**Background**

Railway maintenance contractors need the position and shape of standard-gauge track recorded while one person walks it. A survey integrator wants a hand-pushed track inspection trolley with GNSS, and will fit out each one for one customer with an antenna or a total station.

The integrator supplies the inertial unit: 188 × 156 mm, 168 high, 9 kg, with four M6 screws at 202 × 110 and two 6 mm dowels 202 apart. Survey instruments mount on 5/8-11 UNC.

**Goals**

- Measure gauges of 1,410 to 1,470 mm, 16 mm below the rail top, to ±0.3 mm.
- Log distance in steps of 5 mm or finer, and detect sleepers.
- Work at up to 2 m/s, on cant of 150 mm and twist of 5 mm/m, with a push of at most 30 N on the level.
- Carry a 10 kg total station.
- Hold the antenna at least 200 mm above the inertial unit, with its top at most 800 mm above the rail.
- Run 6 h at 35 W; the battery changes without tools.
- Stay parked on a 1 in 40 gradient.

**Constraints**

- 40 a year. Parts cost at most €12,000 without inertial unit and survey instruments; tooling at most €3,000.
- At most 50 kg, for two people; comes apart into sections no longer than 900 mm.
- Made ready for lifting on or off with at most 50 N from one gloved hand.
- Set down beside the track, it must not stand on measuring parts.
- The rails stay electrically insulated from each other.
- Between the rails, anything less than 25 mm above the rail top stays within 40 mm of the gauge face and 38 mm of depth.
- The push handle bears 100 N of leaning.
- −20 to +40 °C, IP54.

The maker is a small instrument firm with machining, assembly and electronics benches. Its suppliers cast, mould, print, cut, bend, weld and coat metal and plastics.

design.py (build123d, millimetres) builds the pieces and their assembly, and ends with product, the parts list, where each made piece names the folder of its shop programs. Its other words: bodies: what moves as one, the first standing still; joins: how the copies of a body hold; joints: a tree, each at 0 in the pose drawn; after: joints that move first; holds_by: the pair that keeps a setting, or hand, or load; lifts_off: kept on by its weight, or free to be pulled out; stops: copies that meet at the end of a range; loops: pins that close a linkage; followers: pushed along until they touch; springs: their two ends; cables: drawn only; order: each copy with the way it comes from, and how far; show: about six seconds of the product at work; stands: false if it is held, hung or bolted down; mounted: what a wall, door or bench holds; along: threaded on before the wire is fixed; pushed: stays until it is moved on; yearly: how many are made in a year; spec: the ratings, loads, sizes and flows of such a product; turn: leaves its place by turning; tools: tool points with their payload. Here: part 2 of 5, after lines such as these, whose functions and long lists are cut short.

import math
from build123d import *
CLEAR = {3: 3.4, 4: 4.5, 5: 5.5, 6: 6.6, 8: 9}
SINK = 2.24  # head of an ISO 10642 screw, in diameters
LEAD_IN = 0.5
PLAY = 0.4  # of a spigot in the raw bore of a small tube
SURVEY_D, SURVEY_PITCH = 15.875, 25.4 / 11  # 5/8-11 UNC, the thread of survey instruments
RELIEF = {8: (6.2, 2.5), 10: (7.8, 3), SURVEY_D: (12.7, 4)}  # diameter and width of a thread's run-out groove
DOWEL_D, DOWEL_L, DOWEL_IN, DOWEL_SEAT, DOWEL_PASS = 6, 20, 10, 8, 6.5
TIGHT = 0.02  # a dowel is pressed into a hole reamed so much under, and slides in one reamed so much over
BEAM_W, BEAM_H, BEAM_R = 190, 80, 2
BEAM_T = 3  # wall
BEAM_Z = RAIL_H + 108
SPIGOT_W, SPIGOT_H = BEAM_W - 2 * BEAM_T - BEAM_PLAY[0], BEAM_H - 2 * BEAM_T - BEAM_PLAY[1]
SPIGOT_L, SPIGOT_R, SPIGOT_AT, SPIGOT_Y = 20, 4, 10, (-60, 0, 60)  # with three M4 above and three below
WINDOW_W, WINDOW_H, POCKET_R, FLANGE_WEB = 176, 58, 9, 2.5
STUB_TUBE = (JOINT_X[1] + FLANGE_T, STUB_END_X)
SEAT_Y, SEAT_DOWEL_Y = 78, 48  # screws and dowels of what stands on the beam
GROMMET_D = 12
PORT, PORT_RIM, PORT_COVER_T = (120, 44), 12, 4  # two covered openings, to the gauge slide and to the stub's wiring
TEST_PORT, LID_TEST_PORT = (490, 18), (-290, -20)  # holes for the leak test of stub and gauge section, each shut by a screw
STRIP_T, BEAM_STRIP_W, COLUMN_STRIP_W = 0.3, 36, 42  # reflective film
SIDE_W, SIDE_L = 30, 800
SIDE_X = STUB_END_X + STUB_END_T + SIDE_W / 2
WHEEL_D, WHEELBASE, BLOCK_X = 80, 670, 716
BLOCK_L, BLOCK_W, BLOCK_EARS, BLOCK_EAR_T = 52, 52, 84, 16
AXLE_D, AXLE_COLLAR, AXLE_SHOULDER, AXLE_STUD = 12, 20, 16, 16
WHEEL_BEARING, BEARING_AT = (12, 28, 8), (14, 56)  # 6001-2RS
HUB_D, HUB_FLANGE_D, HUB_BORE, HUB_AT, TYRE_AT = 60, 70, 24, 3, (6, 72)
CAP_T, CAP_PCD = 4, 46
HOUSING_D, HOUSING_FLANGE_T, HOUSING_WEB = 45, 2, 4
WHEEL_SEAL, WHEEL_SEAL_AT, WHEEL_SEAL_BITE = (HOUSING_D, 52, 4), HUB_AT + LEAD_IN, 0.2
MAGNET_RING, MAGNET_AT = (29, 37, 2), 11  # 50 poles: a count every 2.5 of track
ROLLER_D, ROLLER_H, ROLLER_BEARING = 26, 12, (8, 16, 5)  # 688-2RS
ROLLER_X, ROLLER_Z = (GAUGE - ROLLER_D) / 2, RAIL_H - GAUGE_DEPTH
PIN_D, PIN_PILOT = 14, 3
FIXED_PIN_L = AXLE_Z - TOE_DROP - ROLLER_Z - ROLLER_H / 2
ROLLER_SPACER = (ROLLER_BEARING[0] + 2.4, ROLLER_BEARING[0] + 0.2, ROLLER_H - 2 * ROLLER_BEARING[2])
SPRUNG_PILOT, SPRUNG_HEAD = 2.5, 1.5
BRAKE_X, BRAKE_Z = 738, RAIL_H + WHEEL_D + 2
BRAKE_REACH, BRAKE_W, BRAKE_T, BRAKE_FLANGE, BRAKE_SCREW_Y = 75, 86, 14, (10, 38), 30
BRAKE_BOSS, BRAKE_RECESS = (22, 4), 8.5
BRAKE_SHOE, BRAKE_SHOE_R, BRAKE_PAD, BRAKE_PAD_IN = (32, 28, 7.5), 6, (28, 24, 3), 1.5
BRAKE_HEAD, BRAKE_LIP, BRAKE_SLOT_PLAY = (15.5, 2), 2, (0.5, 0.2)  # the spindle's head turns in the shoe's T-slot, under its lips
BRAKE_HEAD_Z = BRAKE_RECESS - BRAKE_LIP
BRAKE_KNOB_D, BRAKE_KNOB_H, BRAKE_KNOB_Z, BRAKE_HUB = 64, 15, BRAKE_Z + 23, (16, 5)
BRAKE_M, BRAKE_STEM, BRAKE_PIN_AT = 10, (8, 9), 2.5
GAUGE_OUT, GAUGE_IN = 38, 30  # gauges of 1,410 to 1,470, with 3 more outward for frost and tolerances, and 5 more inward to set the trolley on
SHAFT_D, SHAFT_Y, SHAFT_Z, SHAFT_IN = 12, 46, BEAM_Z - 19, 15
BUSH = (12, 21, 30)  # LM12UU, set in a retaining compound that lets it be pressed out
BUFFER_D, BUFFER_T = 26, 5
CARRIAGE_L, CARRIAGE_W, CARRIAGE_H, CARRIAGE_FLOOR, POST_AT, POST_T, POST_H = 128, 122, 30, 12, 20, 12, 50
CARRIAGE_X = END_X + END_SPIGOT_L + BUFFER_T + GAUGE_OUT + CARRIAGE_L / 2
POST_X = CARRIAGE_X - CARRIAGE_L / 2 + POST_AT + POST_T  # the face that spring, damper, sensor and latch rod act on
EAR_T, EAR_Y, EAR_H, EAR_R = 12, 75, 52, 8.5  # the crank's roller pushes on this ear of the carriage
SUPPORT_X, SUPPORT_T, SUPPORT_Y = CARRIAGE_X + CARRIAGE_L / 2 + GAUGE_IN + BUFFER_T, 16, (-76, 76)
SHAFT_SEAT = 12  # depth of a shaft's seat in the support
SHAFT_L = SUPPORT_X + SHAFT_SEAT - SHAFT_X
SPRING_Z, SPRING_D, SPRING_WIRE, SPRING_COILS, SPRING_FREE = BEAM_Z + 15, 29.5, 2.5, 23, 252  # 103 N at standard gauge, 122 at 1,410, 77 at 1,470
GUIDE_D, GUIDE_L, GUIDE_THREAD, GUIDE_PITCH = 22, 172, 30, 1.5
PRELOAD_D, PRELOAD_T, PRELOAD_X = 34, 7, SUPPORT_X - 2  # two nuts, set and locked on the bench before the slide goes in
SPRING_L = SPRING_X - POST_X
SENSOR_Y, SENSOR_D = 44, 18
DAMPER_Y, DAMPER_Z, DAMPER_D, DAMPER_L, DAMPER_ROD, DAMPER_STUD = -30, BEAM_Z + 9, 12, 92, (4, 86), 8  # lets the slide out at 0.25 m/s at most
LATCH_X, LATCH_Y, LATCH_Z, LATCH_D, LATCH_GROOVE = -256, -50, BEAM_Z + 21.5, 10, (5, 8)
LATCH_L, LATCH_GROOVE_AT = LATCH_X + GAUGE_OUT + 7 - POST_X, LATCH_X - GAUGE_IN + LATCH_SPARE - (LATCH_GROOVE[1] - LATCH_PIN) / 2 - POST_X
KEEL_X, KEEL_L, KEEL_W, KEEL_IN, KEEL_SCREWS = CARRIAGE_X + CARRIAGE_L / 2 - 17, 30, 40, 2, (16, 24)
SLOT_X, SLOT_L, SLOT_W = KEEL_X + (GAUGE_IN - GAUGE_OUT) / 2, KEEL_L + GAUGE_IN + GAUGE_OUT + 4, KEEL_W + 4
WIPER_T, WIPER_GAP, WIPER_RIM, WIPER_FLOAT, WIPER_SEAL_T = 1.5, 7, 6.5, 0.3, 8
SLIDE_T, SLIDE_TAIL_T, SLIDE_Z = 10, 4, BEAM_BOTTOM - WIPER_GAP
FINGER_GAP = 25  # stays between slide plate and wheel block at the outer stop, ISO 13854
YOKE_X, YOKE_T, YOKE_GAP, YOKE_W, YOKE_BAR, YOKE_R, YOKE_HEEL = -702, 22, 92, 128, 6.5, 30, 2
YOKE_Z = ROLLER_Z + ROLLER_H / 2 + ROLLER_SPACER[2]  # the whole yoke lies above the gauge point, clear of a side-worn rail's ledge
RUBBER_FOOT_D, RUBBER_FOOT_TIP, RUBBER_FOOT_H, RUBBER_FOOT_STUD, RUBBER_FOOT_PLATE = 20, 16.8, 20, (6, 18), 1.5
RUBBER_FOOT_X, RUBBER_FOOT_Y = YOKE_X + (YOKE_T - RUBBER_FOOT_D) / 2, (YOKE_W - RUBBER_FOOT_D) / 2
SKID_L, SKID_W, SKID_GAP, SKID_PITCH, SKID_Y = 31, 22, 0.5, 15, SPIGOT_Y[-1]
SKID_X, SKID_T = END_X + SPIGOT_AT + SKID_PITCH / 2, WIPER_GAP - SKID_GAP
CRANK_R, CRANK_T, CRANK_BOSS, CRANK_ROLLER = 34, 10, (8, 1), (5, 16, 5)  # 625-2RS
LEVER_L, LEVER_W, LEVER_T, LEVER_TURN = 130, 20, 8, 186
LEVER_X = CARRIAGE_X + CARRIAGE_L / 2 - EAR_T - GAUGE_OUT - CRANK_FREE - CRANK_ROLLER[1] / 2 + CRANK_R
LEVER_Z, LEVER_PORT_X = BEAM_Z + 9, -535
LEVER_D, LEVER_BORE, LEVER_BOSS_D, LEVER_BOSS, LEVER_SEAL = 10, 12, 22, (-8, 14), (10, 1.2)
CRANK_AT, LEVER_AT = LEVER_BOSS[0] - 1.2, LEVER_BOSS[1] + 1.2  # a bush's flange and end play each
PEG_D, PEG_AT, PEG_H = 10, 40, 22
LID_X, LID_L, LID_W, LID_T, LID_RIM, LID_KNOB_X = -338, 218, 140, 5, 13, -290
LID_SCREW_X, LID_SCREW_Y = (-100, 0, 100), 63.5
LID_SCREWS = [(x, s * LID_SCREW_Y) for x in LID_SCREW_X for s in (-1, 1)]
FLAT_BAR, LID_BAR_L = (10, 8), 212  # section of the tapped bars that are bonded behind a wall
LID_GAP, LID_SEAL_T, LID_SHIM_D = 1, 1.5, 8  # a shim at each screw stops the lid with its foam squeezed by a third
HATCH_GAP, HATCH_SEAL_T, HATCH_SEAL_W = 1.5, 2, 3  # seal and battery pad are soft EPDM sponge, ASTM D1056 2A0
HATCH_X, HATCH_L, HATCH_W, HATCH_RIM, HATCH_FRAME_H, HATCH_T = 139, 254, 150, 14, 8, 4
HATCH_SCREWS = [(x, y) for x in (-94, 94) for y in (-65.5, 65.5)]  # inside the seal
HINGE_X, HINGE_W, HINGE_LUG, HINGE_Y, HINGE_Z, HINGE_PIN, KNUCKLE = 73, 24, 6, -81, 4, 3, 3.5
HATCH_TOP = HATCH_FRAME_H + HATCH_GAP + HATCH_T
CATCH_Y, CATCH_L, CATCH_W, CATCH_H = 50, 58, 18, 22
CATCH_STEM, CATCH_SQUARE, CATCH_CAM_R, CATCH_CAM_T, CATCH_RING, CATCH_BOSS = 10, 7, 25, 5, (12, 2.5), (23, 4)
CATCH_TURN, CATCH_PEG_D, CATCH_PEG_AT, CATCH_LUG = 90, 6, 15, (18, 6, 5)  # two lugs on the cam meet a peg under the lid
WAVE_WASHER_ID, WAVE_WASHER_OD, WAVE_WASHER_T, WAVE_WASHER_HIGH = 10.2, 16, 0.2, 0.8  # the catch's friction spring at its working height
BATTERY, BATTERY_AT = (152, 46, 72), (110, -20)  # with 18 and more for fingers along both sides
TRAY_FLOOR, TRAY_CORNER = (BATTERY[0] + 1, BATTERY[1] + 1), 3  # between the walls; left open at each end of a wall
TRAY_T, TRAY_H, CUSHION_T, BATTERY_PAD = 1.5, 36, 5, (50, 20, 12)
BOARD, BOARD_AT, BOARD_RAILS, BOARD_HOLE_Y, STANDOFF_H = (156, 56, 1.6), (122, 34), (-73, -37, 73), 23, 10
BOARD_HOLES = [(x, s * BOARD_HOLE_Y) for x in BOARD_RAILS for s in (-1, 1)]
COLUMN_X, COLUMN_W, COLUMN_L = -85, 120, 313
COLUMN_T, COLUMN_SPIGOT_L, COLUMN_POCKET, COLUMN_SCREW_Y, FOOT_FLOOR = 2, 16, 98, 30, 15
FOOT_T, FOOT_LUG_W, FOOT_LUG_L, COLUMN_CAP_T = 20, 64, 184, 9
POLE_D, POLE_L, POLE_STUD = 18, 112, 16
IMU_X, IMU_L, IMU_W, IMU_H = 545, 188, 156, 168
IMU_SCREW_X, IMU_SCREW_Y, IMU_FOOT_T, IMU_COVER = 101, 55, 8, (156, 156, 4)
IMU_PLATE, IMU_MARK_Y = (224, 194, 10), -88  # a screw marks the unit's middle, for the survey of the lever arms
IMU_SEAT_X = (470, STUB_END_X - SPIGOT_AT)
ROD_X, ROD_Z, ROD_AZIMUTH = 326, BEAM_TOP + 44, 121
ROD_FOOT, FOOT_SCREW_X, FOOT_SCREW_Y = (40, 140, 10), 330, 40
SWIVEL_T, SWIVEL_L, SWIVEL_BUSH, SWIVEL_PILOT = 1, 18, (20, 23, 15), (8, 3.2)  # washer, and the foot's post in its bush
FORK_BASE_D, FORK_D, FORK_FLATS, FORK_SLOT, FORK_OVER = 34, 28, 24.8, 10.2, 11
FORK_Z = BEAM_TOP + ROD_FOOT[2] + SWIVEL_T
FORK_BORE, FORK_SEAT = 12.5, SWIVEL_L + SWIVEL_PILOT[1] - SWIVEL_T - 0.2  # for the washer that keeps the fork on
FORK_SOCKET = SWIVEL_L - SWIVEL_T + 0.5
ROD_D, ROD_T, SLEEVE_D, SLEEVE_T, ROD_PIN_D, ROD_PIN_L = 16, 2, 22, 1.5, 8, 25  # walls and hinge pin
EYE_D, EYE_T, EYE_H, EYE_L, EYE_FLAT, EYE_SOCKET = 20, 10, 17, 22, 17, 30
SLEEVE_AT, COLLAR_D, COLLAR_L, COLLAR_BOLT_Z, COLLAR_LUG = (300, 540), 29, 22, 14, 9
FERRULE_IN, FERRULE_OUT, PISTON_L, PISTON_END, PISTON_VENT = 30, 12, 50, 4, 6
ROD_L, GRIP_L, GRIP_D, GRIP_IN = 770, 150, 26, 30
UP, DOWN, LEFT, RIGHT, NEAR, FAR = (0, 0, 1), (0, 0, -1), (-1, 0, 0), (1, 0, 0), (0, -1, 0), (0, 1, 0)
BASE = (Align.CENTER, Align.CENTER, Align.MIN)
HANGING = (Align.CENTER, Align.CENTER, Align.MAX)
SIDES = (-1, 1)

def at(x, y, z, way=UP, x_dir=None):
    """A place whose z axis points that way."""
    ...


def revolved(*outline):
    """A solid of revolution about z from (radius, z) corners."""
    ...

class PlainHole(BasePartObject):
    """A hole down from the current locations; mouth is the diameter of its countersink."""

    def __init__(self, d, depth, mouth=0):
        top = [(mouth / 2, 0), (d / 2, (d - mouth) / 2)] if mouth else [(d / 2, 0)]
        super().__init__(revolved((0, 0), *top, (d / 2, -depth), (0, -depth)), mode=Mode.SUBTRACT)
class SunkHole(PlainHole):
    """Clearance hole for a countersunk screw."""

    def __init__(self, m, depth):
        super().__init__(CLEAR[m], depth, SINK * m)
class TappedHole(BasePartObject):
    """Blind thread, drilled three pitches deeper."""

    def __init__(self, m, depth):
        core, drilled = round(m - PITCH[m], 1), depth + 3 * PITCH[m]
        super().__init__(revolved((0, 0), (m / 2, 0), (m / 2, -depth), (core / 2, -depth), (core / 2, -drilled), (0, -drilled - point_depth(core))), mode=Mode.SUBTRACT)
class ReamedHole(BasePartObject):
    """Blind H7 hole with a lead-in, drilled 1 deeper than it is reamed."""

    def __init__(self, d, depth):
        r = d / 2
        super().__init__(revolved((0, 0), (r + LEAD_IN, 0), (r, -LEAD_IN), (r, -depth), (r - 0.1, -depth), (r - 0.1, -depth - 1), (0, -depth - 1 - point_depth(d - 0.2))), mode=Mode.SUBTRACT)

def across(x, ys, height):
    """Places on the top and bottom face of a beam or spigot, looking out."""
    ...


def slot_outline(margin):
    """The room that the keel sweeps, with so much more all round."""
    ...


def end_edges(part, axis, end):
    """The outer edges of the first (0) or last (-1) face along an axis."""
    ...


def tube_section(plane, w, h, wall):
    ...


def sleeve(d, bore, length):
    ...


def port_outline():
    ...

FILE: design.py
def make_hub():
    """The tyre's seat is knurled, and the cap clamps the tyre against the flange"""
    seat, r, end = (WHEEL_BEARING[1] - 0.015) / 2, HUB_D / 2 + 0.05, TYRE_AT[1] - 0.2
    inner, outer, floor = BEARING_AT[0] + WHEEL_BEARING[2], BEARING_AT[1], MAGNET_AT + MAGNET_RING[2]
    seal, seal_end, room, ring = WHEEL_SEAL[1] / 2, WHEEL_SEAL_AT + WHEEL_SEAL[2], HOUSING_D / 2 + 1, MAGNET_RING[1] / 2 + 0.1
    with BuildPart() as hub:
        with BuildSketch(Plane.XZ):
            Polygon((seal + LEAD_IN, HUB_AT), (HUB_FLANGE_D / 2, HUB_AT), (HUB_FLANGE_D / 2, TYRE_AT[0]), (r, TYRE_AT[0]), (r, end - 2), (r - 0.8, end),
                    (seat + LEAD_IN, end), (seat, end - LEAD_IN), (seat, outer), (HUB_BORE / 2, outer), (HUB_BORE / 2, inner), (seat, inner),
                    (seat, floor + LEAD_IN), (seat + LEAD_IN, floor), (ring, floor), (ring, MAGNET_AT), (room, MAGNET_AT), (room, seal_end), (seal, seal_end), (seal, WHEEL_SEAL_AT), align=None)
        revolve(axis=Axis.Z)
        with Locations((0, 0, end)):
            with PolarLocations(CAP_PCD / 2, 3):
                TappedHole(3, 10)
    return hub.part


def make_tyre():
    """Insulates the rails from each other."""
    with BuildPart() as tyre:
        add(sleeve(WHEEL_D, HUB_D, TYRE_AT[1] - TYRE_AT[0]))
        chamfer(tyre.edges().filter_by(GeomType.CIRCLE).group_by(SortBy.RADIUS)[0], 1)
        chamfer(end_edges(tyre, Axis.Z, 0), 1)
        fillet(end_edges(tyre, Axis.Z, -1), 4)
    return tyre.part


def make_hub_cap():
    r = WHEEL_BEARING[1] / 2 - 0.15
    with BuildPart() as cap:
        with BuildSketch(Plane.XZ):
            Polygon((0, -1.5), (r - LEAD_IN, -1.5), (r, -1), (r, 0), (HUB_FLANGE_D / 2, 0), (HUB_FLANGE_D / 2, 1), (HUB_FLANGE_D / 2 - 6, CAP_T), (0, CAP_T), align=None)
        revolve(axis=Axis.Z)
        with Locations((0, 0, CAP_T)):
            with PolarLocations(CAP_PCD / 2, 3):
                SunkHole(3, CAP_T)
    return cap.part


def make_bearing_spacer():
    return sleeve(AXLE_SHOULDER, AXLE_D + 0.2, BEARING_AT[1] - BEARING_AT[0] - WHEEL_BEARING[2])


def make_guide_roller():
    """Crowned, so that it touches the gauge face at one height only."""
    seat, rib, h, r = (ROLLER_BEARING[1] - 0.09) / 2, ROLLER_H / 2 - ROLLER_BEARING[2], ROLLER_H / 2, ROLLER_D / 2
    with BuildPart() as roller:
        with BuildSketch(Plane.XZ):
            Polygon((seat + LEAD_IN, -h), (r - 1, -h), (r, -1.5), (r, 1.5), (r - 1, h), (seat + LEAD_IN, h), (seat, h - LEAD_IN), (seat, rib), (seat - 1, rib), (seat - 1, -rib), (seat, -rib), (seat, LEAD_IN - h), align=None)
        revolve(axis=Axis.Z)
    return roller.part


def make_roller_spacer():
    return sleeve(*ROLLER_SPACER)


def make_fixed_roller_pin():
    """Hollow shouldered pin: it stands on z = 0 with its pilot below, and carries the roller's bearings above."""
    r, end = ROLLER_BEARING[0] / 2 - 0.01, FIXED_PIN_L + ROLLER_H - 0.2
    with BuildPart() as pin:
        with BuildSketch(Plane.XZ):
            Polygon((CLEAR[5] / 2, -PIN_PILOT), (r - 0.3, -PIN_PILOT), (r, 0.3 - PIN_PILOT), (r, 0), (PIN_D / 2, 0), (PIN_D / 2, FIXED_PIN_L - 1), (r + 1.2, FIXED_PIN_L - 1), (r + 1.2, FIXED_PIN_L),
                    (r, FIXED_PIN_L), (r, end - 0.3), (r - 0.3, end), (CLEAR[5] / 2, end), align=None)
        revolve(axis=Axis.Z)
    return pin.part


def make_sprung_roller_pin():
    """Headed pin: its pilot, below z = 0, is drawn into the yoke, and its head clamps bearings and spacers"""
    r, head, under = ROLLER_BEARING[0] / 2 - 0.01, ROLLER_SPACER[0] / 2, ROLLER_SPACER[2] + ROLLER_H
    with BuildPart() as pin:
        with BuildSketch(Plane.XZ):
            Polygon((0, -SPRUNG_PILOT), (r - 0.3, -SPRUNG_PILOT), (r, 0.3 - SPRUNG_PILOT), (r, under), (head, under), (head, under + SPRUNG_HEAD), (0, under + SPRUNG_HEAD), align=None)
        revolve(axis=Axis.Z)
        with Locations(at(0, 0, -SPRUNG_PILOT, DOWN)):
            TappedHole(4, 10)
    return pin.part


# Handbrake

def make_brake_bracket():
    """The origin lies on the side beam's outer face, in the arm's underside."""
    x = BRAKE_X - SIDE_X - SIDE_W / 2
    with BuildPart() as bracket:
        with BuildSketch() as plan:
            Rectangle(BRAKE_REACH, BRAKE_W, align=(Align.MIN, Align.CENTER))
            fillet(plan.vertices().group_by(Axis.X)[-1], 6)
        extrude(amount=BRAKE_T)
        Box(BRAKE_FLANGE[0], BRAKE_W, BRAKE_FLANGE[1], align=(Align.MIN, Align.CENTER, Align.MIN))
        with Locations((x, 0, BRAKE_T)):
            Cylinder(BRAKE_BOSS[0] / 2, BRAKE_BOSS[1], align=BASE)
        with BuildSketch():  # guides the shoe
            with Locations((x, 0)):
                RectangleRounded(BRAKE_SHOE[0] + PLAY, BRAKE_SHOE[1] + PLAY, BRAKE_SHOE_R)
        extrude(amount=BRAKE_RECESS, mode=Mode.SUBTRACT)
        with Locations(at(x, 0, 0, DOWN)):
            PlainHole(BRAKE_M, BRAKE_T + BRAKE_BOSS[1])
        with Locations(*[at(0, s * BRAKE_SCREW_Y, BEAM_Z - BRAKE_Z, LEFT) for s in SIDES]):
            PlainHole(CLEAR[6], BRAKE_FLANGE[0])
    return bracket.part


def brake_spindle_blank():
    """M10; the top of its head lies at z = 0."""
    shoulder, (stem, length), (neck, wide) = BRAKE_KNOB_Z - BRAKE_Z - BRAKE_HEAD_Z, BRAKE_STEM, RELIEF[BRAKE_M]
    return revolved((0, -BRAKE_HEAD[1]), (BRAKE_HEAD[0] / 2, -BRAKE_HEAD[1]), (BRAKE_HEAD[0] / 2, 0), (neck / 2, 0), (neck / 2, wide), (BRAKE_M / 2, wide), (BRAKE_M / 2, shoulder - 0.8), (BRAKE_M / 2 - 0.8, shoulder),
                    (stem / 2 - 0.02, shoulder), (stem / 2 - 0.02, shoulder + length - LEAD_IN), (stem / 2 - 0.02 - LEAD_IN, shoulder + length), (0, shoulder + length))


def make_brake_spindle():
    with BuildPart() as spindle:
        add(brake_spindle_blank())
        with Locations(at(0, -BRAKE_STEM[0], BRAKE_KNOB_Z - BRAKE_Z - BRAKE_HEAD_Z + BRAKE_PIN_AT, NEAR)):
            PlainHole(2, 2 * BRAKE_STEM[0])
    return spindle.part


def brake_knob_blank():
    (hub, neck), r = BRAKE_HUB, BRAKE_KNOB_D / 2
    with BuildPart() as knob:
        with BuildSketch(Plane.XZ):
            with BuildLine():
                Polyline((r - 1, BRAKE_KNOB_H - 3), (r, BRAKE_KNOB_H - 4), (r, neck + 1), (r - 1, neck), (hub / 2, neck), (hub / 2, 0), (0, 0), (0, BRAKE_KNOB_H), (hub / 2, BRAKE_KNOB_H))
                TangentArc((hub / 2, BRAKE_KNOB_H), (r - 1, BRAKE_KNOB_H - 3), tangent=(1, 0))
            make_face()
        revolve(axis=Axis.Z)
        with Locations(at(0, 0, 0, DOWN)):
            ReamedHole(BRAKE_STEM[0], BRAKE_STEM[1] + 0.5)
    return knob.part


def make_brake_knob():
    with BuildPart() as knob:
        add(brake_knob_blank())
        with Locations(at(0, -BRAKE_HUB[0], BRAKE_PIN_AT, NEAR)):
            PlainHole(2, 2 * BRAKE_HUB[0])
    return knob.part


def make_brake_shoe():
    """Its top lies at z = 0. The spindle's head turns on grease in its T-slot, and the rim of its pocket takes the lining's drag."""
    (l, w, h), (head, thick), (beside, over) = BRAKE_SHOE, BRAKE_HEAD, BRAKE_SLOT_PLAY
    with BuildPart() as shoe:
        with BuildSketch():
            RectangleRounded(l, w, BRAKE_SHOE_R)
        extrude(amount=-h)
        Box(l, RELIEF[BRAKE_M][0] + beside, BRAKE_LIP, align=HANGING, mode=Mode.SUBTRACT)
        with Locations((0, 0, -BRAKE_LIP - thick)):
            Box(l, head + beside, thick + over, align=BASE, mode=Mode.SUBTRACT)
        with BuildSketch(Plane.XY.offset(-h)):
            RectangleRounded(BRAKE_PAD[0] + 0.2, BRAKE_PAD[1] + 0.2, BRAKE_SHOE_R - 2)
        extrude(amount=BRAKE_PAD_IN, mode=Mode.SUBTRACT)
    return shoe.part


def make_brake_pad():
    with BuildPart() as pad:
        with BuildSketch():
            RectangleRounded(*BRAKE_PAD[:2], BRAKE_SHOE_R - 2)
        extrude(amount=BRAKE_PAD[2])
    return pad.part


# Gauge slide

def make_carriage():
    """The origin lies midway between the guide shafts."""
    l, w, h, keel, post = CARRIAGE_L / 2, CARRIAGE_W / 2, CARRIAGE_H / 2, KEEL_X - CARRIAGE_X, POST_X - CARRIAGE_X
    with BuildPart() as carriage:
        with BuildSketch() as plan:
            Rectangle(CARRIAGE_L, CARRIAGE_W)
            with Locations((l, w)):
                Rectangle(EAR_T, EAR_Y - w, align=(Align.MAX, Align.MIN))
            fillet([v for v in plan.vertices() if abs(v.X - l + EAR_T) < 0.01 and abs(v.Y - w) < 0.01], EAR_R)
            with Locations((post - POST_T - 5, 0)):
                RectangleRounded(2 * POST_AT, 62, POCKET_R, align=(Align.MAX, Align.CENTER), mode=Mode.SUBTRACT)
        extrude(amount=h, both=True)
        with Locations((post, 0, 0)):
            Box(POST_T, CARRIAGE_W, POST_H, align=(Align.MAX, Align.CENTER, Align.MIN))
        with Locations((l, w, -h)):
            Box(EAR_T, EAR_Y - w, EAR_H, align=(Align.MAX, Align.MIN, Align.MIN))
        with BuildSketch(Plane.XY.offset(h)):
            with Locations(((post + l) / 2, 0)):
                RectangleRounded(l - post - 10, 62, POCKET_R)
        extrude(amount=CARRIAGE_FLOOR - CARRIAGE_H, mode=Mode.SUBTRACT)
        with BuildSketch():
            with Locations((post + 5, 0)):
                RectangleRounded(52, 62, POCKET_R, align=(Align.MIN, Align.CENTER))
        extrude(amount=-h, mode=Mode.SUBTRACT)
        with BuildSketch(Plane.XY.offset(-h)):  # locates the keel
            with Locations((keel, 0)):
                RectangleRounded(KEEL_L + 0.2, KEEL_W + 0.2, 5)
        extrude(amount=KEEL_IN, mode=Mode.SUBTRACT)
        with Locations(at(keel, 0, -h, DOWN, RIGHT)):
            with GridLocations(*KEEL_SCREWS, 2, 2):
                PlainHole(5, CARRIAGE_FLOOR)
        with Locations(*[at(s * l, t * SHAFT_Y, 0, (s, 0, 0)) for s in SIDES for t in SIDES]):
            PlainHole(BUSH[1], l, BUSH[1] + 2 * LEAD_IN)
        for y, z, d in ((0, SPRING_Z, GUIDE_D + 1), (SENSOR_Y, SPRING_Z, 4), (DAMPER_Y, DAMPER_Z, 4), (LATCH_Y, LATCH_Z, 8)):
            with Locations(at(post, y, z - SHAFT_Z, RIGHT)):
                PlainHole(d, POST_T)
    return carriage.part


def make_shaft_support():
    with BuildPart() as support:
        with BuildSketch(Plane.YZ):
            RectangleRounded(SPIGOT_W, SPIGOT_H, SPIGOT_R)
            with Locations(*[(s * 74, 0) for s in SIDES]):  # cable ways
                RectangleRounded(24, 42, 7, mode=Mode.SUBTRACT)
            with Locations((0, -16)):
                RectangleRounded(60, 28, 7, mode=Mode.SUBTRACT)
        extrude(amount=SUPPORT_T)
        chamfer(end_edges(support, Axis.X, 0) + end_edges(support, Axis.X, -1), LEAD_IN)
        with Locations(*[at(0, s * SHAFT_Y, SHAFT_Z - BEAM_Z, LEFT) for s in SIDES]):
            PlainHole(SHAFT_D, SHAFT_SEAT, SHAFT_D + 2 * LEAD_IN)
            PlainHole(CLEAR[6], SUPPORT_T)
        with Locations(at(0, DAMPER_Y, DAMPER_Z - BEAM_Z, LEFT)):
            PlainHole(4, SUPPORT_T)
        with Locations(at(SUPPORT_T, LATCH_Y, LATCH_Z - BEAM_Z, RIGHT)):
            PlainHole(LATCH_D + 2, SUPPORT_T, LATCH_D + 2 + 2 * LEAD_IN)
        for y, d in ((0, CLEAR[8]), (SENSOR_Y, SENSOR_D)):  # spring guide; gauge sensor, M18 x 1
            with Locations(at(0, y, SPRING_Z - BEAM_Z, LEFT)):
                PlainHole(d, SUPPORT_T)
        with Locations(*across(SUPPORT_T / 2, SUPPORT_Y, SPIGOT_H)):
            TappedHole(4, 9)
    return support.part


def make_guide_shaft():
    """Screwed to end plate and support, the two shafts hold the slide together against its spring."""
    with BuildPart() as shaft:
        Cylinder(SHAFT_D / 2, SHAFT_L, align=BASE)
        chamfer(shaft.edges().filter_by(GeomType.CIRCLE), 1)
        with Locations(at(0, 0, 0, DOWN), at(0, 0, SHAFT_L)):
            TappedHole(6, 14)
    return shaft.part


def make_buffer():
    return sleeve(BUFFER_D, SHAFT_D + 0.5, BUFFER_T)


def make_spring_guide():
    """M22 x 1.5 at its root, for the two preload nuts."""
    with BuildPart() as guide:
        Cylinder(GUIDE_D / 2, GUIDE_L, align=BASE)
        chamfer(guide.edges().filter_by(GeomType.CIRCLE), 1.2)
        with Locations(at(0, 0, 0, DOWN)):
            TappedHole(8, 22)
    return guide.part


def make_preload_nut():
    with BuildPart() as nut:
        add(sleeve(PRELOAD_D, GUIDE_D, PRELOAD_T))
        chamfer(end_edges(nut, Axis.Z, 0) + end_edges(nut, Axis.Z, -1), 1)
    return nut.part


def make_gauge_spring():
    return sleeve(SPRING_D, SPRING_D - 2 * SPRING_WIRE, SPRING_L)


def make_latch_rod():
    """M8 at its root; the plunger drops into its groove when the carriage is drawn right back."""
    r, (neck, wide), groove, (root, run_out) = LATCH_D / 2, LATCH_GROOVE, LATCH_GROOVE_AT, RELIEF[8]
    with BuildPart() as rod:
        with BuildSketch(Plane.XZ):
            Polygon((0, -POST_T + 1), (3.2, -POST_T + 1), (4, -POST_T + 1.8), (4, -run_out), (root / 2, -run_out), (root / 2, 0), (r, 0), (r, groove - wide / 2), (neck / 2, groove - wide / 2),
                    (neck / 2, groove + wide / 2), (r, groove + wide / 2), (r, LATCH_L - 1), (r - 1, LATCH_L), (0, LATCH_L), align=None)
        revolve(axis=Axis.Z)
    return rod.part


def make_slide_plate():
    """Runs under the beam, shuts the keel's slot and reaches round wheel A3. The origin lies under the keel, in the plate's top."""
    tip, fork = YOKE_X - YOKE_T / 2 - KEEL_X, BLOCK_L - BLOCK_X + GAUGE_OUT + FINGER_GAP - KEEL_X
    tail, half = SLOT_X + SLOT_L / 2 + WIPER_RIM + GAUGE_OUT - KEEL_X, SLOT_W / 2 + WIPER_RIM + 1
    keel_h = SHAFT_Z - CARRIAGE_H / 2 + KEEL_IN - SLIDE_Z
    with BuildPart() as plate:
        with BuildSketch() as plan:
            side = [(tip, YOKE_W / 2), (fork + 15, YOKE_W / 2), (-KEEL_L, half), (tail, half)]
            Polygon(*[(x, -y) for x, y in side], *side[::-1], align=None)
            with Locations((fork, 0)):
                RectangleRounded(300, YOKE_GAP, 7, align=(Align.MAX, Align.CENTER), mode=Mode.SUBTRACT)
            fillet(plan.vertices().filter_by_position(Axis.X, fork + 1, tail), 10)
        extrude(amount=-SLIDE_T)
        with Locations((KEEL_L / 2 + 5, 0, -SLIDE_TAIL_T)):
            Box(tail, YOKE_W, SLIDE_T, align=(Align.MIN, Align.CENTER, Align.MAX), mode=Mode.SUBTRACT)
        with BuildSketch():
            RectangleRounded(KEEL_L, KEEL_W, 6)
        extrude(amount=keel_h)
        chamfer(end_edges(plate, Axis.Z, -1), LEAD_IN)
        with Locations((0, 0, keel_h)):
            with GridLocations(*KEEL_SCREWS, 2, 2):
                PlainHole(CLEAR[5], keel_h + SLIDE_T)
        with Locations(*[(YOKE_X - KEEL_X, s * (YOKE_W + YOKE_GAP) / 4, 0) for s in SIDES]):
            SunkHole(6, SLIDE_T)
    return plate.part


def make_roller_yoke():
    """Straddles wheel A3; the sprung roller hangs under its bar, and the feet under its arms. The origin lies in the bar's underside."""
    top = SLIDE_Z - SLIDE_T - YOKE_Z
    with BuildPart() as yoke:
        with BuildSketch(Plane.YZ):
            with Locations((0, top)):
                Rectangle(YOKE_W, top + YOKE_HEEL, align=(Align.CENTER, Align.MAX))
            RectangleRounded(YOKE_GAP, top, POCKET_R, align=(Align.CENTER, Align.MAX), mode=Mode.SUBTRACT)
            with Locations((0, YOKE_BAR)):
                RectangleRounded(YOKE_GAP, 2 * top, YOKE_R, align=(Align.CENTER, Align.MIN), mode=Mode.SUBTRACT)
        extrude(amount=YOKE_T / 2, both=True)
        with Locations(*[(0, s * (YOKE_W + YOKE_GAP) / 4, top) for s in SIDES]):
            TappedHole(6, 17)
        with Locations(*[at(RUBBER_FOOT_X - YOKE_X, s * RUBBER_FOOT_Y, -YOKE_HEEL, DOWN) for s in SIDES]):
            TappedHole(RUBBER_FOOT_STUD[0], RUBBER_FOOT_STUD[1] + 2)
        with Locations((-ROLLER_X - YOKE_X, 0, YOKE_BAR)):
            SunkHole(4, YOKE_BAR)
        with Locations(at(-ROLLER_X - YOKE_X, 0, 0, DOWN)):
            PlainHole(ROLLER_BEARING[0], SPRUNG_PILOT + 0.5, ROLLER_BEARING[0] + 0.6)
    return yoke.part


def make_skid():
    """Lies with its seat on z = 0; its screws' heads sink below the face that the slide plate meets."""
    with BuildPart() as skid:
        with BuildSketch():
            RectangleRounded(SKID_L, SKID_W, 3)
        extrude(amount=SKID_T)
        chamfer(end_edges(skid, Axis.Z, -1), 1)
        with Locations(*[(s * SKID_PITCH / 2, 0, SKID_T) for s in SIDES]):
            PlainHole(CLEAR[4], SKID_T, SINK * 4 + 2 * LEAD_IN)
    return skid.part


def make_wiper_frame():
    """Its flange lies on the slide plate; its collar stands in the beam's floor, and takes the drag."""
    with BuildPart() as frame:
        extrude(slot_outline(WIPER_RIM), amount=WIPER_T)
        extrude(slot_outline(WIPER_T), amount=WIPER_GAP + BEAM_T - LEAD_IN)
        extrude(slot_outline(0), amount=WIPER_GAP + BEAM_T, mode=Mode.SUBTRACT)
    return frame.part


def make_wiper_seal():
    with BuildPart() as seal:
        with BuildSketch():
            add(slot_outline(WIPER_RIM))
            add(slot_outline(WIPER_T), mode=Mode.SUBTRACT)
        extrude(amount=WIPER_SEAL_T)
    return seal.part


# Retract lever

def make_lever_cover():
    """Bears the lever's shaft and both its stops; taken off, it opens the slide for cleaning and greasing. The origin is the middle of its seat."""
    side = (LEVER_W + PEG_D) / 2
    with BuildPart() as cover:
        extrude(port_outline(), amount=PORT_COVER_T)
        with BuildSketch():
            RectangleRounded(PORT[0] - PLAY, PORT[1] - PLAY, POCKET_R)
        extrude(amount=-BEAM_T)
        with Locations((LEVER_PORT_X - LEVER_X, LEVER_Z - BEAM_Z)):
            with Locations(Pos(-PEG_AT, -side), Rot(0, 0, -LEVER_TURN) * Pos(-PEG_AT, side)):
                Cylinder(PEG_D / 2, PEG_H, align=BASE)
            with Locations((0, 0, LEVER_BOSS[0])):
                Cylinder(LEVER_BOSS_D / 2, LEVER_BOSS[1] - LEVER_BOSS[0], align=BASE)
            with Locations(at(0, 0, LEVER_BOSS[0], DOWN), at(0, 0, LEVER_BOSS[1])):
                PlainHole(LEVER_BORE, LEVER_BOSS[1], LEVER_BORE + 2 * LEAD_IN)
    return cover.part


def lever_shaft_blank():
    r, ends = LEVER_D / 2 - 0.015, (CRANK_AT - CRANK_T, LEVER_AT + LEVER_T)
    return revolved((0, ends[0]), (r - LEAD_IN, ends[0]), (r, ends[0] + LEAD_IN), (r, ends[1] - LEAD_IN), (r - LEAD_IN, ends[1]), (0, ends[1]))


def make_lever_shaft():
    with BuildPart() as shaft:
        add(lever_shaft_blank())
        for z in (CRANK_AT - CRANK_T / 2, LEVER_AT + LEVER_T / 2):
            with Locations(at(0, LEVER_D, z, FAR)):
                PlainHole(3, 2 * LEVER_D)
    return shaft.part


def pinned_arm(length, thick):
    """An arm along x whose hub is cross-pinned on the lever's shaft."""
    with BuildPart() as arm:
        with BuildSketch():
            with Locations((length / 2, 0)):
                SlotCenterToCenter(length, LEVER_W)
        extrude(amount=thick)
        with Locations((0, 0, thick)):
            PlainHole(LEVER_D, thick, LEVER_D + 2 * LEAD_IN)
        with Locations(at(0, LEVER_W / 2, thick / 2, FAR)):
            PlainHole(3, LEVER_W)
    return arm.part


def make_lever_crank():
    with BuildPart() as crank:
        add(pinned_arm(CRANK_R, CRANK_T))
        with Locations((CRANK_R, 0, CRANK_T)):  # bears on the roller's inner ring only
            Cylinder(CRANK_BOSS[0] / 2, CRANK_BOSS[1], align=BASE)
        with Locations((CRANK_R, 0, CRANK_T + CRANK_BOSS[1])):
            PlainHole(CRANK_ROLLER[0], CRANK_T + CRANK_BOSS[1])
    return crank.part


def make_retract_lever():
    with BuildPart() as lever:
        add(pinned_arm(LEVER_L, LEVER_T))
        with Locations((LEVER_L, 0, LEVER_T)):
            SunkHole(6, LEVER_T)
    return lever.part


# Lids and what lies under them

def make_gauge_lid():
    with BuildPart() as lid:
        with BuildSketch():
            RectangleRounded(LID_L, LID_W, 4)
        extrude(amount=LID_T)
        with Locations(*[(x, y, LID_T) for x, y in LID_SCREWS]):
            SunkHole(4, LID_T)
        for x, y, d in ((LATCH_X, LATCH_Y, 10), (LID_KNOB_X, 0, 5), (*LID_TEST_PORT, 3)):  # plunger, M10 x 1; lifting knob; test port
            with Locations((x - LID_X, y, LID_T)):
                PlainHole(d, LID_T)
    return lid.part


def make_gauge_lid_seal():
    with BuildPart() as seal:
        with BuildSketch():
            RectangleRounded(LID_L, LID_W, 4)
            RectangleRounded(LID_L - 2 * LID_RIM, LID_W - 2 * LID_RIM, POCKET_R, mode=Mode.SUBTRACT)
            with Locations(*LID_SCREWS):
                Circle(LID_SHIM_D / 2 + 0.1, mode=Mode.SUBTRACT)
        extrude(amount=LID_SEAL_T)
    return seal.part


def tapped_bar(size, m, places):
    with BuildPart() as bar:
        Box(*size)
        with Locations(*[(x, 0, size[2] / 2) for x in places]):
            PlainHole(m, size[2])
    return bar.part


def make_lid_bar():
    """Takes the gauge lid's screws under the beam's top wall"""
    return tapped_bar((LID_BAR_L, *FLAT_BAR), 4, LID_SCREW_X)


def make_board_rail():
    """Bonded to the floor, so that no screw passes the sealed section's wall there"""
    return tapped_bar((BOARD[1], *FLAT_BAR), 3, [s * BOARD_HOLE_Y for s in SIDES])


def make_hatch_frame():
    with BuildPart() as frame:
        with BuildSketch() as plan:
            RectangleRounded(HATCH_L, HATCH_W, 4)
            with Locations(*[(s * HINGE_X + t * (HINGE_W + HINGE_LUG + PLAY) / 2, HINGE_Y - HINGE_Z) for s in SIDES for t in SIDES]):
                Rectangle(HINGE_LUG, HATCH_RIM, align=(Align.CENTER, Align.MIN))
            fillet([v for v in plan.vertices() if abs(v.Y + HATCH_W / 2) < 0.01 and abs(v.X) < HINGE_X + HINGE_W], 2.2)
            RectangleRounded(HATCH_L - 2 * HATCH_RIM, HATCH_W - 2 * HATCH_RIM, POCKET_R, mode=Mode.SUBTRACT)
        extrude(amount=HATCH_FRAME_H)
        with Locations(*[(x, y, HATCH_FRAME_H) for x, y in HATCH_SCREWS]):
            SunkHole(3, HATCH_FRAME_H)
        with Locations(at(HATCH_L / 2, HINGE_Y, HINGE_Z, RIGHT)):
            PlainHole(HINGE_PIN - TIGHT, HATCH_L)
    return frame.part

def make_hatch_lid():
    """Opened past upright, it rests with its knuckles on the beam."""
    under = HATCH_TOP - HATCH_T
    with BuildPart() as lid:
        with BuildSketch(Plane.XY.offset(under)) as plan:
            RectangleRounded(HATCH_L, HATCH_W, 4)
            with Locations(*[(s * HINGE_X, HINGE_Y - KNUCKLE) for s in SIDES]):
                Rectangle(HINGE_W, HATCH_RIM, align=(Align.CENTER, Align.MIN))
            fillet([v for v in plan.vertices() if abs(v.Y + HATCH_W / 2) < 0.01 and abs(v.X) < HINGE_X + HINGE_W], 2.2)
        extrude(amount=HATCH_T)
        with Locations(*[(s * HINGE_X, HINGE_Y, under) for s in SIDES]):
            Box(HINGE_W, 2 * KNUCKLE, under - HINGE_Z + KNUCKLE, align=HANGING)
        chamfer(lid.edges().filter_by(Axis.X).group_by(Axis.Z)[0], 2)
        with Locations(at(HATCH_L / 2, HINGE_Y, HINGE_Z, RIGHT)):
            PlainHole(HINGE_PIN + 0.1, HATCH_L)
        with Locations((0, CATCH_Y, HATCH_TOP)):
            PlainHole(CATCH_STEM + 0.5, HATCH_T)
        with Locations((0, CATCH_Y - CATCH_PEG_AT, under)):  # the catch's stop
            Cylinder(CATCH_PEG_D / 2, under - HINGE_Z + KNUCKLE, align=HANGING)
    return lid.part


def make_hatch_seal():
    with BuildPart() as seal:
        with BuildSketch():
            RectangleRounded(HATCH_L - 1, HATCH_W - 1, POCKET_R)
            RectangleRounded(HATCH_L - 1 - 2 * HATCH_SEAL_W, HATCH_W - 1 - 2 * HATCH_SEAL_W, POCKET_R - HATCH_SEAL_W, mode=Mode.SUBTRACT)
        extrude(amount=HATCH_SEAL_T)
    return seal.part


def make_catch_knob():
    """Bar knob: along the beam it is shut, across it the lid is free; it stands on the lid at z = 0."""
    with BuildPart() as knob:
        with BuildSketch(Plane.XZ) as side:
            Trapezoid(CATCH_L, CATCH_H, 70, align=(Align.CENTER, Align.MIN))
            fillet(side.vertices().group_by(Axis.Y)[-1], 8)
        extrude(amount=CATCH_W / 2, both=True)
        fillet([e for e in knob.edges() if abs(abs(e.center().Y) - CATCH_W / 2) < 0.01 and e.center().Z > 1], 3)
        Cylinder(CATCH_BOSS[0] / 2, CATCH_BOSS[1], align=BASE)
        add(sleeve(CATCH_RING[0] + 2.6 * CATCH_RING[1], CATCH_RING[0] - 0.2, 0.8 * CATCH_RING[1]), mode=Mode.SUBTRACT)  # the O-ring's groove
        Cylinder(CATCH_STEM / 2, HATCH_T + WAVE_WASHER_HIGH, align=HANGING)
        Box(CATCH_SQUARE, CATCH_SQUARE, HATCH_T + 8, align=HANGING)
        with Locations(at(0, 0, -HATCH_T - 8, DOWN)):
            PlainHole(2.3, 14)  # pilot of a 2.9 screw
    return knob.part


def make_catch_cam():
    """Hooks under the beam's top wall; its origin is the knob's."""
    top, tongue = -HATCH_T - WAVE_WASHER_HIGH, -HATCH_TOP - BEAM_T
    off_peg = math.degrees(math.asin((CATCH_PEG_D + CATCH_LUG[1]) / 2 / CATCH_PEG_AT))
    with BuildPart() as cam:
        with BuildSketch(Plane.XZ):  # ramps on both sides draw the lid onto its seal
            Polygon((-8, tongue - CATCH_CAM_T), (8, tongue - CATCH_CAM_T), (8, tongue - 1.2), (3, tongue), (-3, tongue), (-8, tongue - 1.2), align=None)
        extrude(amount=-CATCH_CAM_R + 1.5)
        with Locations((0, 0, top)):
            Cylinder(10, top - tongue + CATCH_CAM_T, align=HANGING)
            with Locations(Rot(0, 0, off_peg), Rot(0, 0, -off_peg - CATCH_TURN)):
                Box(CATCH_LUG[1], CATCH_LUG[0], CATCH_LUG[2], align=(Align.CENTER, Align.MAX, Align.MAX))
            Box(CATCH_SQUARE + 0.4, CATCH_SQUARE + 0.4, 7.6, align=HANGING, mode=Mode.SUBTRACT)
        with Locations(at(0, 0, tongue - CATCH_CAM_T, DOWN)):
            PlainHole(3.4, 12)
            PlainHole(7, 4)
    return cam.part


def make_battery_tray():
    (l, w), r = TRAY_FLOOR, TRAY_T
    with BuildPart() as tray:
        for plane, inside, length in ((Plane.YZ, w, l), (Plane.XZ, l, w)):
            with BuildSketch(plane):
                RectangleRounded(inside + 2 * TRAY_T, 3 * TRAY_H, r + TRAY_T, align=(Align.CENTER, Align.MIN))
                with Locations((0, TRAY_T)):
                    RectangleRounded(inside, 3 * TRAY_H, r, align=(Align.CENTER, Align.MIN), mode=Mode.SUBTRACT)
                Rectangle(2 * l, TRAY_H, align=(Align.CENTER, Align.MIN), mode=Mode.INTERSECT)
            extrude(amount=length / 2 - TRAY_CORNER, both=True)
    return tray.part


def make_battery_cushion():
    with BuildPart() as cushion:
        with BuildSketch():
            RectangleRounded(BATTERY[0] - 4, BATTERY[1] - 4, 4)
        extrude(amount=CUSHION_T)
    return cushion.part


def make_battery_pad():
    with BuildPart() as pad:
        with BuildSketch():
            RectangleRounded(*BATTERY_PAD[:2], 4)
        extrude(amount=BATTERY_PAD[2])
    return pad.part


def make_acquisition_board():
    with BuildPart() as board:
        with BuildSketch():
            Rectangle(*BOARD[:2])
            with Locations(*BOARD_HOLES):
                Circle(1.6, mode=Mode.SUBTRACT)
        extrude(amount=BOARD[2])
    return board.part


# Column, antenna pole and inertial seat

def column_screws(width, z):
    return [at(s * width / 2, t * COLUMN_SCREW_Y, z, (s, 0, 0)) for s in SIDES for t in SIDES]


def make_column_tube():
    with BuildPart() as tube:
        extrude(tube_section(Plane.XY, COLUMN_W, COLUMN_W, COLUMN_T), amount=COLUMN_L)
        with Locations(*column_screws(COLUMN_W, COLUMN_SPIGOT_L / 2), *column_screws(COLUMN_W, COLUMN_L - COLUMN_SPIGOT_L / 2)):
            PlainHole(CLEAR[5], COLUMN_T)
    return tube.part


def make_column_foot():
    spigot = COLUMN_W - 2 * COLUMN_T - PLAY
    with BuildPart() as foot:
        with BuildSketch() as plan:
            RectangleRounded(COLUMN_W, COLUMN_W, BEAM_R)
            RectangleRounded(FOOT_LUG_W, FOOT_LUG_L, 3)
            fillet([v for v in plan.vertices() if abs(abs(v.X) - FOOT_LUG_W / 2) < 0.01 and abs(abs(v.Y) - COLUMN_W / 2) < 0.01], POCKET_R)
        extrude(amount=FOOT_T)
        with BuildSketch(Plane.XY.offset(FOOT_T)):
            RectangleRounded(spigot, spigot, SPIGOT_R)
        extrude(amount=COLUMN_SPIGOT_L)
        chamfer(end_edges(foot, Axis.Z, -1), 1)
        with BuildSketch(Plane.XY.offset(FOOT_FLOOR)):
            RectangleRounded(COLUMN_POCKET, COLUMN_POCKET, POCKET_R)
        extrude(amount=FOOT_T + COLUMN_SPIGOT_L, mode=Mode.SUBTRACT)
        with BuildSketch():
            RectangleRounded(COLUMN_POCKET, 2 * SEAT_DOWEL_Y - 16, POCKET_R)
        extrude(amount=FOOT_T, mode=Mode.SUBTRACT)
        with Locations(*[(0, s * SEAT_Y, FOOT_T) for s in SIDES]):
            PlainHole(CLEAR[6], FOOT_T)
        with Locations(*[at(0, s * SEAT_DOWEL_Y, 0, DOWN) for s in SIDES]):
            ReamedHole(DOWEL_D - TIGHT, DOWEL_IN)
        with Locations(*column_screws(spigot, FOOT_T + COLUMN_SPIGOT_L / 2)):
            PlainHole(5, (spigot - COLUMN_POCKET) / 2)
    return foot.part


def make_column_cap():
    """The pedestal: takes any tribrach by a 5/8-11 UNC bolt."""
    spigot = COLUMN_W - 2 * COLUMN_T - PLAY
    with BuildPart() as cap:
        with BuildSketch():
            RectangleRounded(COLUMN_W + 2, COLUMN_W + 2, 3)
        extrude(amount=COLUMN_CAP_T)
        with BuildSketch():
            RectangleRounded(spigot, spigot, SPIGOT_R)
            RectangleRounded(COLUMN_POCKET, COLUMN_POCKET, POCKET_R, mode=Mode.SUBTRACT)
        extrude(amount=-COLUMN_SPIGOT_L)
        chamfer(end_edges(cap, Axis.Z, 0), 1)
        with Locations((0, 0, COLUMN_CAP_T)):
            PlainHole(16.5, COLUMN_CAP_T)
        with Locations(*column_screws(spigot, -COLUMN_SPIGOT_L / 2)):
            PlainHole(5, (spigot - COLUMN_POCKET) / 2)
    return cap.part


def make_column_strip():
    with BuildPart() as strip:
        with BuildSketch():
            Rectangle(COLUMN_STRIP_W, COLUMN_L - 2)
        extrude(amount=STRIP_T)
    return strip.part


def make_antenna_pole():
    """5/8-11 UNC at both ends."""
    r, (neck, wide) = SURVEY_D / 2, RELIEF[SURVEY_D]
    end = [(0, POLE_STUD), (r - 1.5, POLE_STUD), (r, POLE_STUD - 1.5), (r, wide), (neck / 2, wide), (neck / 2, 0), (POLE_D / 2, 0)]
    with BuildPart() as pole:
        with BuildSketch(Plane.XZ):
            Polygon(*[(x, -z) for x, z in end], *[(x, POLE_L + z) for x, z in end[::-1]], align=None)
        revolve(axis=Axis.Z)
    return pole.part


def make_inertial_plate():
    l, w, t = IMU_PLATE
    with BuildPart() as plate:
        with BuildSketch():
            RectangleRounded(l, w, 4)
            with Locations((sum(IMU_SEAT_X) / 2 - IMU_X, 0)):
                RectangleRounded(IMU_SEAT_X[1] - IMU_SEAT_X[0] - 24, IMU_W - 14, POCKET_R, mode=Mode.SUBTRACT)
        extrude(amount=t)
        with Locations(*[(x - IMU_X, s * SEAT_Y, t) for x in IMU_SEAT_X for s in SIDES]):
            SunkHole(6, t)
        with Locations((0, 0, t)):
            with GridLocations(2 * IMU_SCREW_X, 2 * IMU_SCREW_Y, 2, 2):
                PlainHole(6, t)
            with Locations((0, IMU_MARK_Y)):
                PlainHole(6, t)
        with Locations(*[(s * IMU_SCREW_X, 0, t) for s in SIDES], *[(IMU_SEAT_X[0] - IMU_X, s * SEAT_DOWEL_Y, t) for s in SIDES]):
            PlainHole(DOWEL_D - TIGHT, t, DOWEL_D + 2 * LEAD_IN)
    return plate.part


# Push rod. Its round pieces lie along z from the hinge; y is the hinge's axis.

def make_rod_foot():
    """The fork turns on its post, which carries the rod's whole moment."""
    t, (pilot, high) = ROD_FOOT[2], SWIVEL_PILOT
    with BuildPart() as foot:
        with BuildSketch():
            RectangleRounded(*ROD_FOOT[:2], 3)
        extrude(amount=t)
        Cylinder(SWIVEL_BUSH[0] / 2 - 0.02, t + SWIVEL_L, align=BASE)
        chamfer(end_edges(foot, Axis.Z, -1), LEAD_IN)
        Cylinder(pilot / 2, t + SWIVEL_L + high, align=BASE)
        with Locations(*[(STUB_TUBE[0] + SPIGOT_AT - ROD_X, y, t) for y in SPIGOT_Y[::2]]):
            SunkHole(4, t)
        with Locations(*[(FOOT_SCREW_X - ROD_X, s * FOOT_SCREW_Y, t) for s in SIDES]):
            SunkHole(5, t)
        with Locations((0, 0, t + SWIVEL_L + high)):
            TappedHole(4, 11)
    return foot.part


def make_swivel_washer():
    return sleeve(FORK_BASE_D, SWIVEL_BUSH[0] + 0.4, SWIVEL_T)


def fork_blank():
    top, seat, neck = ROD_Z + FORK_OVER - FORK_Z, SWIVEL_BUSH[1] / 2, SWIVEL_PILOT[0] / 2 + 0.25
    return revolved((seat + LEAD_IN, 0), (FORK_BASE_D / 2, 0), (FORK_BASE_D / 2, 10), (FORK_D / 2, 22), (FORK_D / 2, top - 3), (FORK_D / 2 - 3, top),
                    (FORK_BORE / 2, top), (FORK_BORE / 2, FORK_SEAT), (neck, FORK_SEAT), (neck, FORK_SOCKET), (seat, FORK_SOCKET), (seat, LEAD_IN))


def make_rod_fork():
    """The rod's eye lies flat on the slot's floor at both ends of its swing."""
    z = ROD_Z - FORK_Z
    with BuildPart() as fork:
        add(fork_blank())
        with Locations(*[(0, s * (FORK_FLATS + FORK_SLOT) / 2, z - EYE_H / 2) for s in (-1, 0, 1)]):  # the slot between two flats
            Box(FORK_BASE_D, FORK_SLOT, EYE_D + FORK_OVER, align=BASE, mode=Mode.SUBTRACT)
        with Locations(at(0, FORK_D / 2, z, FAR)):
            PlainHole(ROD_PIN_D, FORK_D)
    return fork.part


def rod_eye_blank():
    """A socket over the lower tube's end."""
    r, nose, bore, end = EYE_D / 2, EYE_H / 2 - 0.2, ROD_D / 2 + 0.1, EYE_L + EYE_SOCKET
    with BuildPart() as eye:
        with BuildSketch(Plane.XZ):
            with BuildLine():
                RadiusArc((0, -nose), (nose, 0), -nose)
                Polyline((nose, 0), (r, 4), (r, end - 1), (r - 1, end), (bore, end), (bore, EYE_L), (0, EYE_L), (0, -nose))
            make_face()
        revolve(axis=Axis.Z)
    return eye.part


def cross_hole(z, d=3):
    """Right through a round piece, along y."""
    with Locations(at(0, COLLAR_D, z, FAR)):
        PlainHole(d, 2 * COLLAR_D)


def make_rod_eye():
    with BuildPart() as eye:
        add(rod_eye_blank())
        with BuildSketch(Plane.XY.offset(EYE_FLAT)):  # four flats make its tongue
            Circle(EYE_D)
            Rectangle(EYE_H, EYE_T, mode=Mode.SUBTRACT)
        extrude(amount=-2 * EYE_L, mode=Mode.SUBTRACT)
        with Locations(*[at(0, s * EYE_T / 2, 0, (0, s, 0)) for s in SIDES]):
            PlainHole(ROD_PIN_D, EYE_T / 2, ROD_PIN_D + 2 * LEAD_IN)
        cross_hole(EYE_L + EYE_SOCKET / 2)
    return eye.part


LOWER_TUBE = (EYE_L, SLEEVE_AT[1] - FERRULE_IN - PISTON_END)
UPPER_TUBE = (SLEEVE_AT[1] - FERRULE_IN, ROD_L - GRIP_D / 2)
ROD_PINS = {"eye": EYE_L + EYE_SOCKET / 2, "piston": LOWER_TUBE[1] - 20, "ferrule": SLEEVE_AT[1] - FERRULE_IN / 2, "grip": UPPER_TUBE[1] - GRIP_IN / 2}


def rod_tube(d, wall, ends, *pins):
    with BuildPart() as tube:
        add(sleeve(d, d - 2 * wall, ends[1] - ends[0]))
        for pin in pins:
            cross_hole(ROD_PINS[pin] - ends[0])
    return tube.part


def make_lower_tube():
    return rod_tube(ROD_D, ROD_T, LOWER_TUBE, "eye", "piston")


def make_rod_sleeve():
    return rod_tube(SLEEVE_D, SLEEVE_T, SLEEVE_AT, "ferrule")


def make_upper_tube():
    return rod_tube(ROD_D, ROD_T, UPPER_TUBE, "ferrule", "grip")


def piston_blank():
    r, bore = SLEEVE_D / 2 - SLEEVE_T - 0.15, ROD_D / 2 + 0.1
    return revolved((bore, 0), (r, 0), (r, PISTON_L - LEAD_IN), (r - LEAD_IN, PISTON_L), (PISTON_VENT / 2, PISTON_L),
                    (PISTON_VENT / 2, PISTON_L - PISTON_END), (bore, PISTON_L - PISTON_END))


def make_rod_piston():
    """Guides the lower tube in the sleeve and ends its stroke"""
    with BuildPart() as piston:
        add(piston_blank())
        cross_hole(ROD_PINS["piston"] - UPPER_TUBE[0] + PISTON_L)
    return piston.part


def ferrule_blank():
    r, bore, end = SLEEVE_D / 2 - SLEEVE_T - 0.1, ROD_D / 2 + 0.1, FERRULE_IN + FERRULE_OUT
    return revolved((bore, 0), (r - 0.4, 0), (r, 1), (r, FERRULE_IN), (SLEEVE_D / 2 + 1, FERRULE_IN), (SLEEVE_D / 2 + 1, end - 3), (SLEEVE_D / 2 - 1, end), (bore, end))


def make_rod_ferrule():
    with BuildPart() as ferrule:
        add(ferrule_blank())
        cross_hole(ROD_PINS["ferrule"] - UPPER_TUBE[0])
    return ferrule.part


def make_rod_collar():
    """Bonded on the sleeve's end, which lies at z = 0; its slit half grips the lower tube. -x is its top."""
    with BuildPart() as collar:
        Cylinder(COLLAR_D / 2, 2 * COLLAR_L)
        chamfer(collar.edges().filter_by(GeomType.CIRCLE), 1.5)
        with BuildSketch(Plane.XZ):
            with Locations((-COLLAR_BOLT_Z / 2, -COLLAR_L / 2 - 1)):
                SlotCenterToCenter(COLLAR_BOLT_Z, 14)
        extrude(amount=COLLAR_LUG, both=True)
        Cylinder(ROD_D / 2 + 0.1, 2 * COLLAR_L, mode=Mode.SUBTRACT)
        Cylinder(SLEEVE_D / 2 + 0.2, COLLAR_L, align=BASE, mode=Mode.SUBTRACT)
        with Locations((0, 0, -2)):
            Box(COLLAR_D, 2, COLLAR_L, align=(Align.MAX, Align.CENTER, Align.MAX), mode=Mode.SUBTRACT)
            Box(COLLAR_D, COLLAR_D, 1.5, align=(Align.MAX, Align.CENTER, Align.MAX), mode=Mode.SUBTRACT)
        with Locations(at(-COLLAR_BOLT_Z, COLLAR_D, -COLLAR_L / 2 - 1, FAR)):
            PlainHole(CLEAR[5], 2 * COLLAR_D)
        with Locations(*[at(-COLLAR_BOLT_Z, s * (COLLAR_LUG + COLLAR_D), -COLLAR_L / 2 - 1, (0, s, 0)) for s in SIDES]):  # seats of lever and nut
            PlainHole(17, COLLAR_D)
    return collar.part


def make_rod_grip():
    """T-handle, centred on the origin"""
    with BuildPart() as grip:
        Cylinder(GRIP_D / 2, GRIP_L, rotation=(90, 0, 0))
        fillet(grip.edges().filter_by(GeomType.CIRCLE), 4)
        Cylinder(12, GRIP_D / 2 + GRIP_IN, align=HANGING)
        with Locations(at(0, 0, -GRIP_D / 2 - GRIP_IN, DOWN)):
            PlainHole(ROD_D + 0.4, GRIP_IN, ROD_D + 2)
        Cylinder(GRIP_D / 2 - 5, GRIP_L, rotation=(90, 0, 0), mode=Mode.SUBTRACT)
        cross_hole(ROD_PINS["grip"] - ROD_L)
    return grip.part


# Standard parts

SOCKET_AF = {3: 2, 4: 2.5, 5: 3, 6: 4, 8: 5}
CAP_HEAD = {3: 5.5, 4: 7, 5: 8.5, 6: 10, 8: 13}


def screw(head, m, length, top, key):
    with BuildPart() as body:
        add(revolved(*head, (m / 2, 0.1 * m - length), (0.4 * m, -length), (0, -length)))
        with BuildSketch(Plane.XY.offset(top)):
            RegularPolygon(key / 2, 6, major_radius=False)
        extrude(amount=-0.4 * m, mode=Mode.SUBTRACT)
    return body.part


def make_cap_screw(m, length):
    r = CAP_HEAD[m] / 2
    return screw([(0, m), (0.9 * r, m), (r, 0.9 * m), (r, 0), (m / 2, 0)], m, length, m, 0.8 * m)


def make_sunk_screw(m, length):
    return screw([(0, 0), (SINK * m / 2, 0), (m / 2, (1 - SINK) * m / 2)], m, length, 0, SOCKET_AF[m])


def make_button_screw(m, length):
    r, h = {3: 2.85, 4: 3.8, 5: 4.75, 6: 5.25, 8: 7}[m], 0.55 * m
    return screw([(0, h), (0.42 * r, h), (0.72 * r, 0.72 * h), (0.9 * r, 0.4 * h), (r, 0.15 * h), (r, 0), (m / 2, 0)], m, length, h, SOCKET_AF[m])


def make_tapping_screw(d, length):
    return screw([(0, 2.2), (2, 2.2), (2.8, 1.2), (2.8, 0), (d / 2, 0)], d, length, 2.2, 2)


def make_shoulder_screw(d, length):
    """ISO 7379; its shoulder seats at z = 0."""
    m, head, high, stud, neck, wide, key = {8: (6, 13, 5.5, 11, 4.58, 2.5, 4)}[d]
    r, top = d / 2 - 0.02, length + high
    return screw([(0, top), (head / 2, top), (head / 2, length), (r, length), (r, 0.3), (r - 0.3, 0), (neck / 2, 0), (neck / 2, -wide), (m / 2, -wide)], m, stud, top, key)


def make_dowel(d, length):
    with BuildPart() as dowel:
        Cylinder(d / 2, length, align=BASE)
        chamfer(dowel.edges().filter_by(GeomType.CIRCLE), d / 10)
    return dowel.part


def make_spring_pin(d, length):
    with BuildPart() as pin:
        Cylinder(d / 2, length)
        chamfer(pin.edges().filter_by(GeomType.CIRCLE), d / 12)
        Cylinder(0.3 * d, length, mode=Mode.SUBTRACT)
    return pin.part


def make_lock_nut(m):
    flats, body, high = {6: (10, 5.2, 7), 10: (16, 8.4, 11.4)}[m]
    r, edge = flats / 2, flats / 16
    with BuildPart() as nut:
        with BuildSketch():
            RegularPolygon(r, 6, major_radius=False)
        extrude(amount=body)
        add(revolved((0, 0), (r, 0), (1.16 * r, edge), (1.16 * r, body - edge), (r, body), (0, body)), mode=Mode.INTERSECT)
        add(revolved((0, body), (0.94 * r, body), (0.94 * r, high - 1.4 * edge), (0.8 * r, high), (0, high)))
        Cylinder(m / 2, 2 * high, mode=Mode.SUBTRACT)
    return nut.part


def wave_washer_rim(radius):
    turns = [math.radians(10 * i) for i in range(36)]
    wave = (WAVE_WASHER_HIGH - WAVE_WASHER_T) / 2
    return Edge.make_spline([(radius * math.cos(a), radius * math.sin(a), wave + wave * math.cos(3 * a)) for a in turns], periodic=True)


def make_wave_washer():
    with BuildPart() as washer:
        sheet = Face.make_surface_from_curves(wave_washer_rim(WAVE_WASHER_ID / 2), wave_washer_rim(WAVE_WASHER_OD / 2))  # the waved underside
        extrude(sheet, amount=WAVE_WASHER_T, dir=(0, 0, 1))
    return washer.part


def make_o_ring(bore, cord):
    with BuildPart() as ring:
        Torus((bore + cord) / 2, cord / 2)
    return ring.part


def make_thumb_nut():
    return revolved((2.5, 0), (5, 0), (5, 3), (7.5, 3), (8, 3.5), (8, 7.5), (7.5, 8), (2.5, 8))


def make_bearing_ring(size, outer):
    bore, d, width = size
    race = bore + 0.32 * (d - bore)
    with BuildPart() as ring:
        add(sleeve(d, race + 0.4, width) if outer else sleeve(race, bore, width))
        chamfer(ring.edges().filter_by(GeomType.CIRCLE).group_by(SortBy.RADIUS)[-1 if outer else 0], 0.3)
    return ring.part


def make_ball_bush():
    bore, d, length = BUSH
    with BuildPart() as bush:
        add(sleeve(d - 0.02, bore + 0.04, length))
        chamfer(end_edges(bush, Axis.Z, 0) + end_edges(bush, Axis.Z, -1), 0.4)
    return bush.part


def make_flanged_bush():
    """Sold oversize for a 12 H7 seat."""
    return revolved((5.05, 1), (9, 1), (9, 0), (6.03, 0), (6.03, -8.2), (5.7, -9), (5.05, -9))


def make_swivel_bush():
    """Wrapped composite bush, sold oversize for an H7 seat."""
    bore, d, length = SWIVEL_BUSH
    with BuildPart() as bush:
        add(sleeve(d + 0.04, bore, length))
        chamfer(bush.edges().filter_by(GeomType.CIRCLE), 0.3)
    return bush.part


def make_grommet():
    r, wall = GROMMET_D / 2, BEAM_T
    return revolved((0, 2), (r + 1, 2), (r + 2, 1), (r + 2, 0), (r, 0), (r, -wall), (r + 1.5, -wall), (r, -wall - 2), (0, -wall - 2))
